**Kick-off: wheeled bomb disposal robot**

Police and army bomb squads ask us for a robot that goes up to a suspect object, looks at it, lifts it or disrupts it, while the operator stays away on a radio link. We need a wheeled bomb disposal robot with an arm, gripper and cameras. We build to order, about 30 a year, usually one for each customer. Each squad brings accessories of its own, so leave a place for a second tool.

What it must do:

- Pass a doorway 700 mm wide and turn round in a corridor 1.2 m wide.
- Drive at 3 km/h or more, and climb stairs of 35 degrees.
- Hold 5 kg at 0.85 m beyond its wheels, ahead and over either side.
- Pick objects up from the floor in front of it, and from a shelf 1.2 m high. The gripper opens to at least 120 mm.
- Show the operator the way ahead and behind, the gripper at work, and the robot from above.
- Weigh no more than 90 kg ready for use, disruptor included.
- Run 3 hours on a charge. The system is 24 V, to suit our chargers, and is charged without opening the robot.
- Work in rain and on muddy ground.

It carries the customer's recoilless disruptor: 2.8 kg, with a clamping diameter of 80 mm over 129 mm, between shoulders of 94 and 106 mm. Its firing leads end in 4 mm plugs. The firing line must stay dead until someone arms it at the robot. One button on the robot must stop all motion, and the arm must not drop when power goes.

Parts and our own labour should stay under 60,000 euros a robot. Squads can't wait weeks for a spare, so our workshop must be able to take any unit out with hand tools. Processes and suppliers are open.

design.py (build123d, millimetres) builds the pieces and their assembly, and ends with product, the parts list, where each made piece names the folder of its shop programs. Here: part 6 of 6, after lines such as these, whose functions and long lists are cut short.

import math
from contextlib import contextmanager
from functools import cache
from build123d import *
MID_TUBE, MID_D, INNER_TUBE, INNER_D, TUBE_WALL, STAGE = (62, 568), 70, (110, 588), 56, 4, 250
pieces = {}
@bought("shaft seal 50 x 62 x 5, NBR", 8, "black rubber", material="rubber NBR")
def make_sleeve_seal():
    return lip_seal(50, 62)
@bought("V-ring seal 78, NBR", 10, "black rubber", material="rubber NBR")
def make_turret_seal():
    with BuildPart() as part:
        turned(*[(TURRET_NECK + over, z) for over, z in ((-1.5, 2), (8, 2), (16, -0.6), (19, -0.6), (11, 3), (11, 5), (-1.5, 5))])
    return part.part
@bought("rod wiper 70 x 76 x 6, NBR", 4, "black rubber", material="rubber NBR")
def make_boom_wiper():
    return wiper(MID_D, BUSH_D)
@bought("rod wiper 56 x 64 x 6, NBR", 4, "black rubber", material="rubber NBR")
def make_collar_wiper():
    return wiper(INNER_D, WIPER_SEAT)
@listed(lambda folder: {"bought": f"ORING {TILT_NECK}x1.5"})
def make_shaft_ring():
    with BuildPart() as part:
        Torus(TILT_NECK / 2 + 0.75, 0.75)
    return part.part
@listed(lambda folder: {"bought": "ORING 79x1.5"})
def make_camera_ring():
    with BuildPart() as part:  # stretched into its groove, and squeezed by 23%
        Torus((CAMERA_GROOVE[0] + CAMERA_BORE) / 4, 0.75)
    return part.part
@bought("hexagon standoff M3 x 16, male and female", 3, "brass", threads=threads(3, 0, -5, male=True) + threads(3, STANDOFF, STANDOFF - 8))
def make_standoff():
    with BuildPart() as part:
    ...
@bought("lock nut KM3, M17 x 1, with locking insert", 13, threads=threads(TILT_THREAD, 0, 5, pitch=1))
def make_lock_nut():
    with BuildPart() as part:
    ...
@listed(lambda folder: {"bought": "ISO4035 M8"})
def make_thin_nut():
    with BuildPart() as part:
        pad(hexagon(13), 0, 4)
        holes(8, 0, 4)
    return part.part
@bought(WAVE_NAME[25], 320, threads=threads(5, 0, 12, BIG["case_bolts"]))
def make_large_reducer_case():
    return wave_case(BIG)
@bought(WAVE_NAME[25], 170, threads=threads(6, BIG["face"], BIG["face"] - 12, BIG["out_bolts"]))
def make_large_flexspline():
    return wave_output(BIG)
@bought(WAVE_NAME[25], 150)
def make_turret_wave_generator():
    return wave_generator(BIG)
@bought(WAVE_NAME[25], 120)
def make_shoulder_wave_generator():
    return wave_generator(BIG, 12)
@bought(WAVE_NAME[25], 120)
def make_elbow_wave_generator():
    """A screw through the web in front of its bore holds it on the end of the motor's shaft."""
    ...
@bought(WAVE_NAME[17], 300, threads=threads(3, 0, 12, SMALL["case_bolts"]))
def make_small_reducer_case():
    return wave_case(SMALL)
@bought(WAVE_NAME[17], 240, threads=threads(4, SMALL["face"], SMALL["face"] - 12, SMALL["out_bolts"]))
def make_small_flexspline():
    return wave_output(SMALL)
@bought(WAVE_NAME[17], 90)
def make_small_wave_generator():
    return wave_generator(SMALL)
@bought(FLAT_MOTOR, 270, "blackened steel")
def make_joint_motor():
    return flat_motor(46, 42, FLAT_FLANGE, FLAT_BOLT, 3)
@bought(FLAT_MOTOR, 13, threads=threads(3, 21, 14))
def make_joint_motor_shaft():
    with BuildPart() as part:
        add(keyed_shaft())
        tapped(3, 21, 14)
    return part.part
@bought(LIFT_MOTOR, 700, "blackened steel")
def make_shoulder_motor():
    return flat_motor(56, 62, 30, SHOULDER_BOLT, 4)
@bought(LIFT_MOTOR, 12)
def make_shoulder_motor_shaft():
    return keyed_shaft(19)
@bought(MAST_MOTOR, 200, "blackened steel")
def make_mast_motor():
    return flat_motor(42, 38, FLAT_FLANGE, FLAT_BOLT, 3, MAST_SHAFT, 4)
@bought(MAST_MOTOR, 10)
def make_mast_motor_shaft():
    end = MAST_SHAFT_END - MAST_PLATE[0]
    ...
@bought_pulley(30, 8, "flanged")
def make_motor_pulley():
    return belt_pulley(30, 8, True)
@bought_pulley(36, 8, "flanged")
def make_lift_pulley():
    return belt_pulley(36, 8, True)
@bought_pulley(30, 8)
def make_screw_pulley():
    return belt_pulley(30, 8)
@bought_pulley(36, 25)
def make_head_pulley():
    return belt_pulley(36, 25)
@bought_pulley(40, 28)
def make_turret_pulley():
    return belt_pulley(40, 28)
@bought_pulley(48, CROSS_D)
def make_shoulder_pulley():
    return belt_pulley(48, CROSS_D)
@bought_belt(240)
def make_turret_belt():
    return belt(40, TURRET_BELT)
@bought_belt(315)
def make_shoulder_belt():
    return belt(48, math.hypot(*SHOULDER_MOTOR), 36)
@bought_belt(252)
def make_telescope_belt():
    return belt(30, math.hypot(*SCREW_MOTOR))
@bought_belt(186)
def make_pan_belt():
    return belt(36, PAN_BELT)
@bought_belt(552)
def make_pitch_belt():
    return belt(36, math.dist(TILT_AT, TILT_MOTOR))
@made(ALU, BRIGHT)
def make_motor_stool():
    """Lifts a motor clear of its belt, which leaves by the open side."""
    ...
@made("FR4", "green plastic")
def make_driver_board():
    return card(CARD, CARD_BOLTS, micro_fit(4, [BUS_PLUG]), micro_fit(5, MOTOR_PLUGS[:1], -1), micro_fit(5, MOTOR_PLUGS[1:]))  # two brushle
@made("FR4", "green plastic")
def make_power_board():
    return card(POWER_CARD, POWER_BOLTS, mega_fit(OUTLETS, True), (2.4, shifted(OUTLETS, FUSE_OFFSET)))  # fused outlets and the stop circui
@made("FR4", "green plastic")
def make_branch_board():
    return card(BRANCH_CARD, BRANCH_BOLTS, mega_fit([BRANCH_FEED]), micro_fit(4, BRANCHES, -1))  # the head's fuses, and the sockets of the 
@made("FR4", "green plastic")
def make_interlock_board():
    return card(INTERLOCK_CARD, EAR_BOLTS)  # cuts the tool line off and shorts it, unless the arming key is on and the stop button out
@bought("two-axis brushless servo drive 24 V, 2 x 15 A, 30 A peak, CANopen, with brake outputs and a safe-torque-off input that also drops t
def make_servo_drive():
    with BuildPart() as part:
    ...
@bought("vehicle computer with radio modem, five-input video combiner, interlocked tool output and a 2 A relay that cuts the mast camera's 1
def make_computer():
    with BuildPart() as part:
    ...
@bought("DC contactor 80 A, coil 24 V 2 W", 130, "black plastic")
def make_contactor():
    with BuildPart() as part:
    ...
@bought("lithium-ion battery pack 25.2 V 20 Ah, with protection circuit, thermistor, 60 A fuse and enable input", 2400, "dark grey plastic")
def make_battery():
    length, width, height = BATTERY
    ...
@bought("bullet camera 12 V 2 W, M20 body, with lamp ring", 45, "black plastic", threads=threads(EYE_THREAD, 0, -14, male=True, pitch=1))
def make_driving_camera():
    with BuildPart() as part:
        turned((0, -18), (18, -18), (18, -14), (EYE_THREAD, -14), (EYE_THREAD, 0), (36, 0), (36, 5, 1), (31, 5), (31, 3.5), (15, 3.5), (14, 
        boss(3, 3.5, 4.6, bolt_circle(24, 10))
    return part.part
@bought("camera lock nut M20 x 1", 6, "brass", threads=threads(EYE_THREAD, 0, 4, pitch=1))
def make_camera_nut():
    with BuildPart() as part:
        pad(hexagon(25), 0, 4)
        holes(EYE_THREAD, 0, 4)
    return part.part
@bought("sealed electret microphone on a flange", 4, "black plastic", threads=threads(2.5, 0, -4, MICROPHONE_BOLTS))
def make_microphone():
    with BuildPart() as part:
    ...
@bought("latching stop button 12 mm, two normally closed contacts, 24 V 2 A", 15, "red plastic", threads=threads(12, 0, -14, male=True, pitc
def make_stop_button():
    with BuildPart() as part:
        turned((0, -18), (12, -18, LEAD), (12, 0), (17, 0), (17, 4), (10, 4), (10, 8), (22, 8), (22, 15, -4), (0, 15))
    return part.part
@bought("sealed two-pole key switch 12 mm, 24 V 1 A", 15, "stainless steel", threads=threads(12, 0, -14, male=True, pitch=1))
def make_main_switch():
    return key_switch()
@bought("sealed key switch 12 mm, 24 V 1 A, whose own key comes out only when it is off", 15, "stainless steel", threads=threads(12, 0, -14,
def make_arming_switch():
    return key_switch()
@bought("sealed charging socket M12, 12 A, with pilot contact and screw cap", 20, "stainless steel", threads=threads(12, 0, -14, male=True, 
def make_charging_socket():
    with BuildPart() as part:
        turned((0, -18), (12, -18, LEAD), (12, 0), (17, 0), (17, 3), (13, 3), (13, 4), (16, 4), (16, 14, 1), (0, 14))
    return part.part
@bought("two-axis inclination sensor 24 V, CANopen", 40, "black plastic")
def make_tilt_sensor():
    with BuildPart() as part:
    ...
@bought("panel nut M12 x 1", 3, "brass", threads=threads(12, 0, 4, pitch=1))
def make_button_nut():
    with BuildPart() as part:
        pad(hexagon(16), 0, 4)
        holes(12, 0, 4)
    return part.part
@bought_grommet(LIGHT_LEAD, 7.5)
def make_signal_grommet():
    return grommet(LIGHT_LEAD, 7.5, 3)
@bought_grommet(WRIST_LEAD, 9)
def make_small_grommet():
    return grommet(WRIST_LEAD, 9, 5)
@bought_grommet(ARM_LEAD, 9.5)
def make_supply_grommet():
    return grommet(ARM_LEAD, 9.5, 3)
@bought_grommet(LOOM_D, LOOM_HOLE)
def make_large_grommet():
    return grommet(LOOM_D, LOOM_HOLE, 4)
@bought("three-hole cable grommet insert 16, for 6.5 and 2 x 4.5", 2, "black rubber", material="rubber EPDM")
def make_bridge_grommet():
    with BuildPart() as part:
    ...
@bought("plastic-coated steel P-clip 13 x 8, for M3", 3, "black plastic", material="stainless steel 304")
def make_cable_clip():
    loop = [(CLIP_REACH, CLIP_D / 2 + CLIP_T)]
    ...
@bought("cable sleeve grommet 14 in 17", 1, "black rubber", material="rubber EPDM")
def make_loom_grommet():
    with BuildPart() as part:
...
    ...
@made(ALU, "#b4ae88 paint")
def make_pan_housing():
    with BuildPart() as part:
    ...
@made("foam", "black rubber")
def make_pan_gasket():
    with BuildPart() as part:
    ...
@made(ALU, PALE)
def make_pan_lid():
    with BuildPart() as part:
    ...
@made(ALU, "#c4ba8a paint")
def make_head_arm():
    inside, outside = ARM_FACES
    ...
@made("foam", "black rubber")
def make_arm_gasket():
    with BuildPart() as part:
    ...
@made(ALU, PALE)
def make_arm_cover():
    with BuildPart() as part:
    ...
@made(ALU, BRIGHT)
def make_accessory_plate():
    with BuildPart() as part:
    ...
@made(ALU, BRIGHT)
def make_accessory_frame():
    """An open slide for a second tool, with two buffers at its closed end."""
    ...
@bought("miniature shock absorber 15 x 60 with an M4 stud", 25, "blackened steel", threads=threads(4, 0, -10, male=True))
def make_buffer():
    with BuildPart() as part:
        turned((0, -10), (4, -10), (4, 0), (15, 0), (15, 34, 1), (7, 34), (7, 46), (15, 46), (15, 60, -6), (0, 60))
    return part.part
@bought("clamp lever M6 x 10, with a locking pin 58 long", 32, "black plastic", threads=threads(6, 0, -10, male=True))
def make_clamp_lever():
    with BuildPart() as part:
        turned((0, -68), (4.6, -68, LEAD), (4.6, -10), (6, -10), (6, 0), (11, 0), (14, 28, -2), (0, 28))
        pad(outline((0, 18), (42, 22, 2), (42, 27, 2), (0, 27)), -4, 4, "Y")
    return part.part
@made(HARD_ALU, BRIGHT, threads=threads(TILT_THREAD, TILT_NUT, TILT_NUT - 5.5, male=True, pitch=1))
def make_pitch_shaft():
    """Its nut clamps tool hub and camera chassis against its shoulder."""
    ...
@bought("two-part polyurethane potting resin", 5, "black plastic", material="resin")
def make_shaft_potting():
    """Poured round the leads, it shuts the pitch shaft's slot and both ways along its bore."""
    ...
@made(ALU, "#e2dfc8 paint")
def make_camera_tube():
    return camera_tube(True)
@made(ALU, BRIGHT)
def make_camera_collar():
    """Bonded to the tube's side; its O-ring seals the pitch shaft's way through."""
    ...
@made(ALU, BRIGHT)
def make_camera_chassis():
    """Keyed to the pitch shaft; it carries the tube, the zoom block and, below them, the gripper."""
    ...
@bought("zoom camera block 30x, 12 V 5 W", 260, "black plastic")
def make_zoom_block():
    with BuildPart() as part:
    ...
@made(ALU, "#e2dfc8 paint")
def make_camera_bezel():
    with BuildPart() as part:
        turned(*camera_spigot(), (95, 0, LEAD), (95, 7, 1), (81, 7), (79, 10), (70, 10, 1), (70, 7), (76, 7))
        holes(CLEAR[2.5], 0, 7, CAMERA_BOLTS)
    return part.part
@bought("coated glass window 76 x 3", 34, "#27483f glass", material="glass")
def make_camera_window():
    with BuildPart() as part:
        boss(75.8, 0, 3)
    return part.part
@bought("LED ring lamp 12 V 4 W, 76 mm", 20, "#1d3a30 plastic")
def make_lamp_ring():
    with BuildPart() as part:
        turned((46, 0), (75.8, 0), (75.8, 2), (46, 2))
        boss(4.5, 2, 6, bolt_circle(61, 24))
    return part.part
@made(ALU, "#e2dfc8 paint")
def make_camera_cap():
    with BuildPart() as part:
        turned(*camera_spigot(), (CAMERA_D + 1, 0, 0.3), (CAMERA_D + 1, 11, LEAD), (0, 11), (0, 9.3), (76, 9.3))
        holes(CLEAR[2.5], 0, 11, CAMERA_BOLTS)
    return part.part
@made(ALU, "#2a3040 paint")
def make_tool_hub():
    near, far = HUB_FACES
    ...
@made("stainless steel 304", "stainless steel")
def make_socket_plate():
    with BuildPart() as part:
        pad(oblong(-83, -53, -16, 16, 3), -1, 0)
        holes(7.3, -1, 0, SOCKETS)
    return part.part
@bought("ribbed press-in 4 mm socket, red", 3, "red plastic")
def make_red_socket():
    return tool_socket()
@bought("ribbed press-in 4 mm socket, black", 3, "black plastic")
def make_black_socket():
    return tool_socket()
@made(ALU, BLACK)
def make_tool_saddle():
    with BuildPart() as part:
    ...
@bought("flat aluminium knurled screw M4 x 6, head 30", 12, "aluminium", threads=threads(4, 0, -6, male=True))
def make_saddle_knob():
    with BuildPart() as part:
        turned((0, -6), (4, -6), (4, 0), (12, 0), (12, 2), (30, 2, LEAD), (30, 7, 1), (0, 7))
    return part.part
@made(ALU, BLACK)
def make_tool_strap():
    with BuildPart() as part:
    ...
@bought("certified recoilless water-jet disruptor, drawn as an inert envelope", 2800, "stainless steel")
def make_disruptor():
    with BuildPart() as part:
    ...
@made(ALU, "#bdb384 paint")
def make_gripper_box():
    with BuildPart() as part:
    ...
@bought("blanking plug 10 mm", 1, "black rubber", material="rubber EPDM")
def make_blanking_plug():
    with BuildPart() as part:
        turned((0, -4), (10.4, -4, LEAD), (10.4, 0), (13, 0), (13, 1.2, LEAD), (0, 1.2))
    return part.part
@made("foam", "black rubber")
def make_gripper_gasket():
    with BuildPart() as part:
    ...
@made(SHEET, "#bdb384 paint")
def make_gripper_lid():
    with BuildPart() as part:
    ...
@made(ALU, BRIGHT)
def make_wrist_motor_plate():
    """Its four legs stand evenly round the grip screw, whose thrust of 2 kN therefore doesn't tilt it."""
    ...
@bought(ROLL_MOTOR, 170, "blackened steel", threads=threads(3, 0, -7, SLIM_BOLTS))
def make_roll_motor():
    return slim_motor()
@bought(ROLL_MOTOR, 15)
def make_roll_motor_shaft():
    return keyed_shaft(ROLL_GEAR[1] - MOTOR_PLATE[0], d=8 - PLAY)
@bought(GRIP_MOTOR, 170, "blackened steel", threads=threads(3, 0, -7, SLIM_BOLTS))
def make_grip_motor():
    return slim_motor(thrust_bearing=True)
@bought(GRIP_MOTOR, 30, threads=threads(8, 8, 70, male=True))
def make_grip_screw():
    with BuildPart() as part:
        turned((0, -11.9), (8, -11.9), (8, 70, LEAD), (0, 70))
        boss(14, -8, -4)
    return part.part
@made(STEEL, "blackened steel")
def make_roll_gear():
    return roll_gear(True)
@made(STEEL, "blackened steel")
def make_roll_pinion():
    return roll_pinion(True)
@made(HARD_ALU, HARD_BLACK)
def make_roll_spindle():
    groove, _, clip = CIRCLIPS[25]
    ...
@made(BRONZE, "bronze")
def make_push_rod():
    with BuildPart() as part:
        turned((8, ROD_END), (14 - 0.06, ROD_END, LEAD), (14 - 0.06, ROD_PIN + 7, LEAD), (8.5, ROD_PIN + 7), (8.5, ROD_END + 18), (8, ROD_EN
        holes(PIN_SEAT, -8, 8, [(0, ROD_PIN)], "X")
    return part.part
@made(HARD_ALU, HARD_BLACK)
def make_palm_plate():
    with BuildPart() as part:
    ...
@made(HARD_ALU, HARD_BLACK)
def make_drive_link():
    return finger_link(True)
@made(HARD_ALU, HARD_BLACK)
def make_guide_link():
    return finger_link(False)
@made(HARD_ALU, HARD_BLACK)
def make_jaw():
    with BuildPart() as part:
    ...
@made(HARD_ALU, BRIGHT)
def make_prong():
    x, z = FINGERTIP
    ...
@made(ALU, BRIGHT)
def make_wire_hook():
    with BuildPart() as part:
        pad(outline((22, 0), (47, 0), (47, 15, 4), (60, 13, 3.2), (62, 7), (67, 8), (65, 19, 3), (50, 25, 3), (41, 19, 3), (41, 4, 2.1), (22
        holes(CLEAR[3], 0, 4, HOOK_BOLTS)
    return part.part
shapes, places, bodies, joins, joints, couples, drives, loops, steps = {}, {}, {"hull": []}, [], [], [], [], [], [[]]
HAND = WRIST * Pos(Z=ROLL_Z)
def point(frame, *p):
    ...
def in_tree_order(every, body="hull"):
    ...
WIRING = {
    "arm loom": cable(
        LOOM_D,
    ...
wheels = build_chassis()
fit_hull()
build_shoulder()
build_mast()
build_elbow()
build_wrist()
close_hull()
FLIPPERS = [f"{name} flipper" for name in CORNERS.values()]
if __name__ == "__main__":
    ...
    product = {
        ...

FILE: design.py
        "pieces": {name: pieces[name] for name in places},
        "bodies": bodies,
        "joins": joins,  # screws are A4-80 and go in with threadlocker, and outside flanges without a gasket are bedded in sealant; neither is listed
        "joints": in_tree_order(joints),
        "stops": [{"joint": "telescope", "at": 0, "between": ["Middle plug-1", "Bearing retainer-1"]}, {"joint": "telescope", "at": STAGE, "between": ["Middle tube-1", "Boom key-2"]},
                  {"joint": "second stage", "at": 0, "between": ["Inner piston-1", "Middle plug-1"]}, {"joint": "second stage", "at": STAGE, "between": ["Inner tube-1", "Boom key-1"]},
                  {"joint": "grip", "at": -24.5, "between": ["Prong-1", "Prong-4"]}],
        "loops": loops,
        "couples": couples,
        "drives": drives,
        "rolls": {"along": [0, -1, 0], "wheels": wheels},
        # Load chart, boom level. With an empty gripper the robot stands on its wheels at full stroke ahead and over the side (centre of mass 230 mm
        # from the middle plane, tyres at 266 to 310). It carries 5 kg at the full 500 mm ahead and to 250 mm over the side; behind, it reaches out with its rear flippers down.
        # The computer's load limiter holds it to this chart, from the tilt sensor, the joints' encoders and the shoulder motor's current:
        # it stops any slewing, lowering or extending that would bring the centre of mass within 15 mm of the line of the tyres' middles.
        # In the farthest pose, 5 kg bring the shoulder to 288 N m, 3% over its reducers' limit for the average of a work cycle and 71% of their peak; at rest the brake holds it.
        "tools": [{"on": "Roll spindle-1", "at": point(HAND, 380, 0, 0), "payload_kg": 5}],
        # Rails, all:
        #   BATTERY 24 V, 80 A: two packs -> power board J1, J2 -> contactor (J3, J7); the charging socket (J8) feeds it through a 10 A fuse and diodes
        #   DRIVE 24 V, 80 A: contactor -> seven outlets with the CAN bus and ENABLE (J11 to J17), two 23 A contacts to a pole; peak load / fuse:
        #     front left and rear right corner 35 / 40 A, the other two corners 10 / 15 A, turret 5 / 10 A, boom 21 / 25 A, head 25 / 30 A
        #     Two diodes lead braking current back to the packs past the open contactor, so DRIVE stays under 30 V; a suppressor backs them up.
        #   LOGIC 24 V, 3 A and CAMERA 12 V, 2 A: power board J6 -> computer, and on through each camera's own line
        #   ENABLE 24 V, 1 A: LOGIC -> stop button (J5) -> the computer's switch Q3 -> contactor's coil (J4) and the stop input of every drive
        # Main switch: one pole enables the outputs of both packs, the other (J9) switches LOGIC. With the key out a charger reaches the packs and nothing else.
        #   With the key on, the pilot contact of a plugged charger drops ENABLE, so the robot can't drive off.
        # Stop: its first contact drops ENABLE: the contactor opens, every bridge is switched off, every brake falls in, and the computer reads it (J6.7).
        #   J6.7 also feeds the coil of the relay in the computer through which the mast camera gets its 12 V.
        # Tool line: computer -> interlock board -> arm loom. The board cuts it off and shorts it unless the arming switch is on and the stop's second contact closed.
        # A motor's lead, named after it, carries its phases, its brake and its encoder:
        #   two travel motors (25 A peak) and four flipper motors (10 A): the servo drive at that corner
        #   shoulder motor (15 A): the boom's servo drive, whose second brake output lifts the shoulder brake on the cross shaft
        #   turret motor (5 A): the driver board on the rear cross plate, whose other axis is spare
        #   telescope (5 A) and mast motors (1 A): the boom's driver board
        #   elbow and pan motors (5 A): the driver board in the pan housing; wrist pitch, and roll and grip motors (5 A): the two in the head arm
        # Each driver board has a 12 A fuse, 8.5 A contacts and two 8 A bridges, each of which drops its brake on a fault.
        # The branch board feeds the head's three by a fused lead each, and ends the CAN bus.
        # Tilt sensor, nose disc, microphone, loudspeaker, all five cameras and the antennas' TNC jacks have a socket each on the computer.
        # Cores are thin-wall ETFE wire for 150 C, in a jacket of 0.4. By lead: its diameter, its cores (AWG), and its loss at peak load:
        #   pack 5: one of 8 (8.4 mm2) for each pole, 3 W/m; contactor 6.5: one of 6 (13 mm2), 8 W/m; charging socket 4.5: 2 x 16 and pilot
        #   40 A corners 8: 4 x 12 (6.6 mm2 a pole) + 3 x 26, 6 W/m; other corners 5.5: 4 x 16 + 3 x 26; turret 4.5: 4 x 18 + 3 x 26
        #   boom and head supplies 6.5: 4 x 14 (4.2 mm2 a pole) + 3 x 26, 5 W/m, and 8 at the fuse's 30 A; driver boards 4: 4 x 20 + 3 x 28, 3 W/m
        #   travel motors 8: 3 x 12 (3.3 mm2) + 2 x 22 + 5 x 28, 7 W/m; shoulder motor 5.5: 3 x 16 + 7 x 28, 6 W/m; flipper motors 5: 3 x 18 + 7 x 28, 4 W/m
        #   joint motors 4.5: 3 x 20 + 7 x 28; roll and grip motors 5.5: 6 x 22 + 12 x 30
        # The arm loom is made up as one cable of 11: a single jacket (9.8 inside) lies round the bare cores of boom supply and head supply (8 of 2.2, 6 of 0.8),
        # three camera lines (2) and the tool line (2.5), which fill 63% of it. Only beyond its two ends have the supplies sleeves of their own. The zoom camera's line
        # and the tool line go on as head signals to sockets of their own on the branch board, and from there to the zoom block, its ring lamp, and the four tool sockets.
        "cables": list(WIRING.values()),
        "order": steps[0],
        "show": [
            {"move": {"roll": 400, "mast camera": 60}, "seconds": 1.5},
            {"move": {**dict(zip(FLIPPERS, (-24, -24, -14, -14))), "turret": 25, "shoulder": 20, "elbow": -20, "mast": 20, "pan": -35, "wrist pitch": 20}, "seconds": 1.5},
            {"move": {"turret": 0, "shoulder": -22, "telescope": 230, "elbow": -15, "mast": -22, "pan": 0, "wrist pitch": 0, "wrist roll": 90, "grip": 9, "mast camera": 0}, "seconds": 2},
            {"move": {"grip": -18}, "seconds": 0.8},
            {"move": {"turret": -30, "shoulder": 15, "telescope": 60, "elbow": -15, "mast": 15, "wrist roll": 0}, "seconds": 1.5},
            {"move": {**dict.fromkeys(FLIPPERS, 35), "roll": 0}, "seconds": 1.2},
        ],
        "spec": {"grams": 71000, "volts": 24, "run_hours": 3},
    }
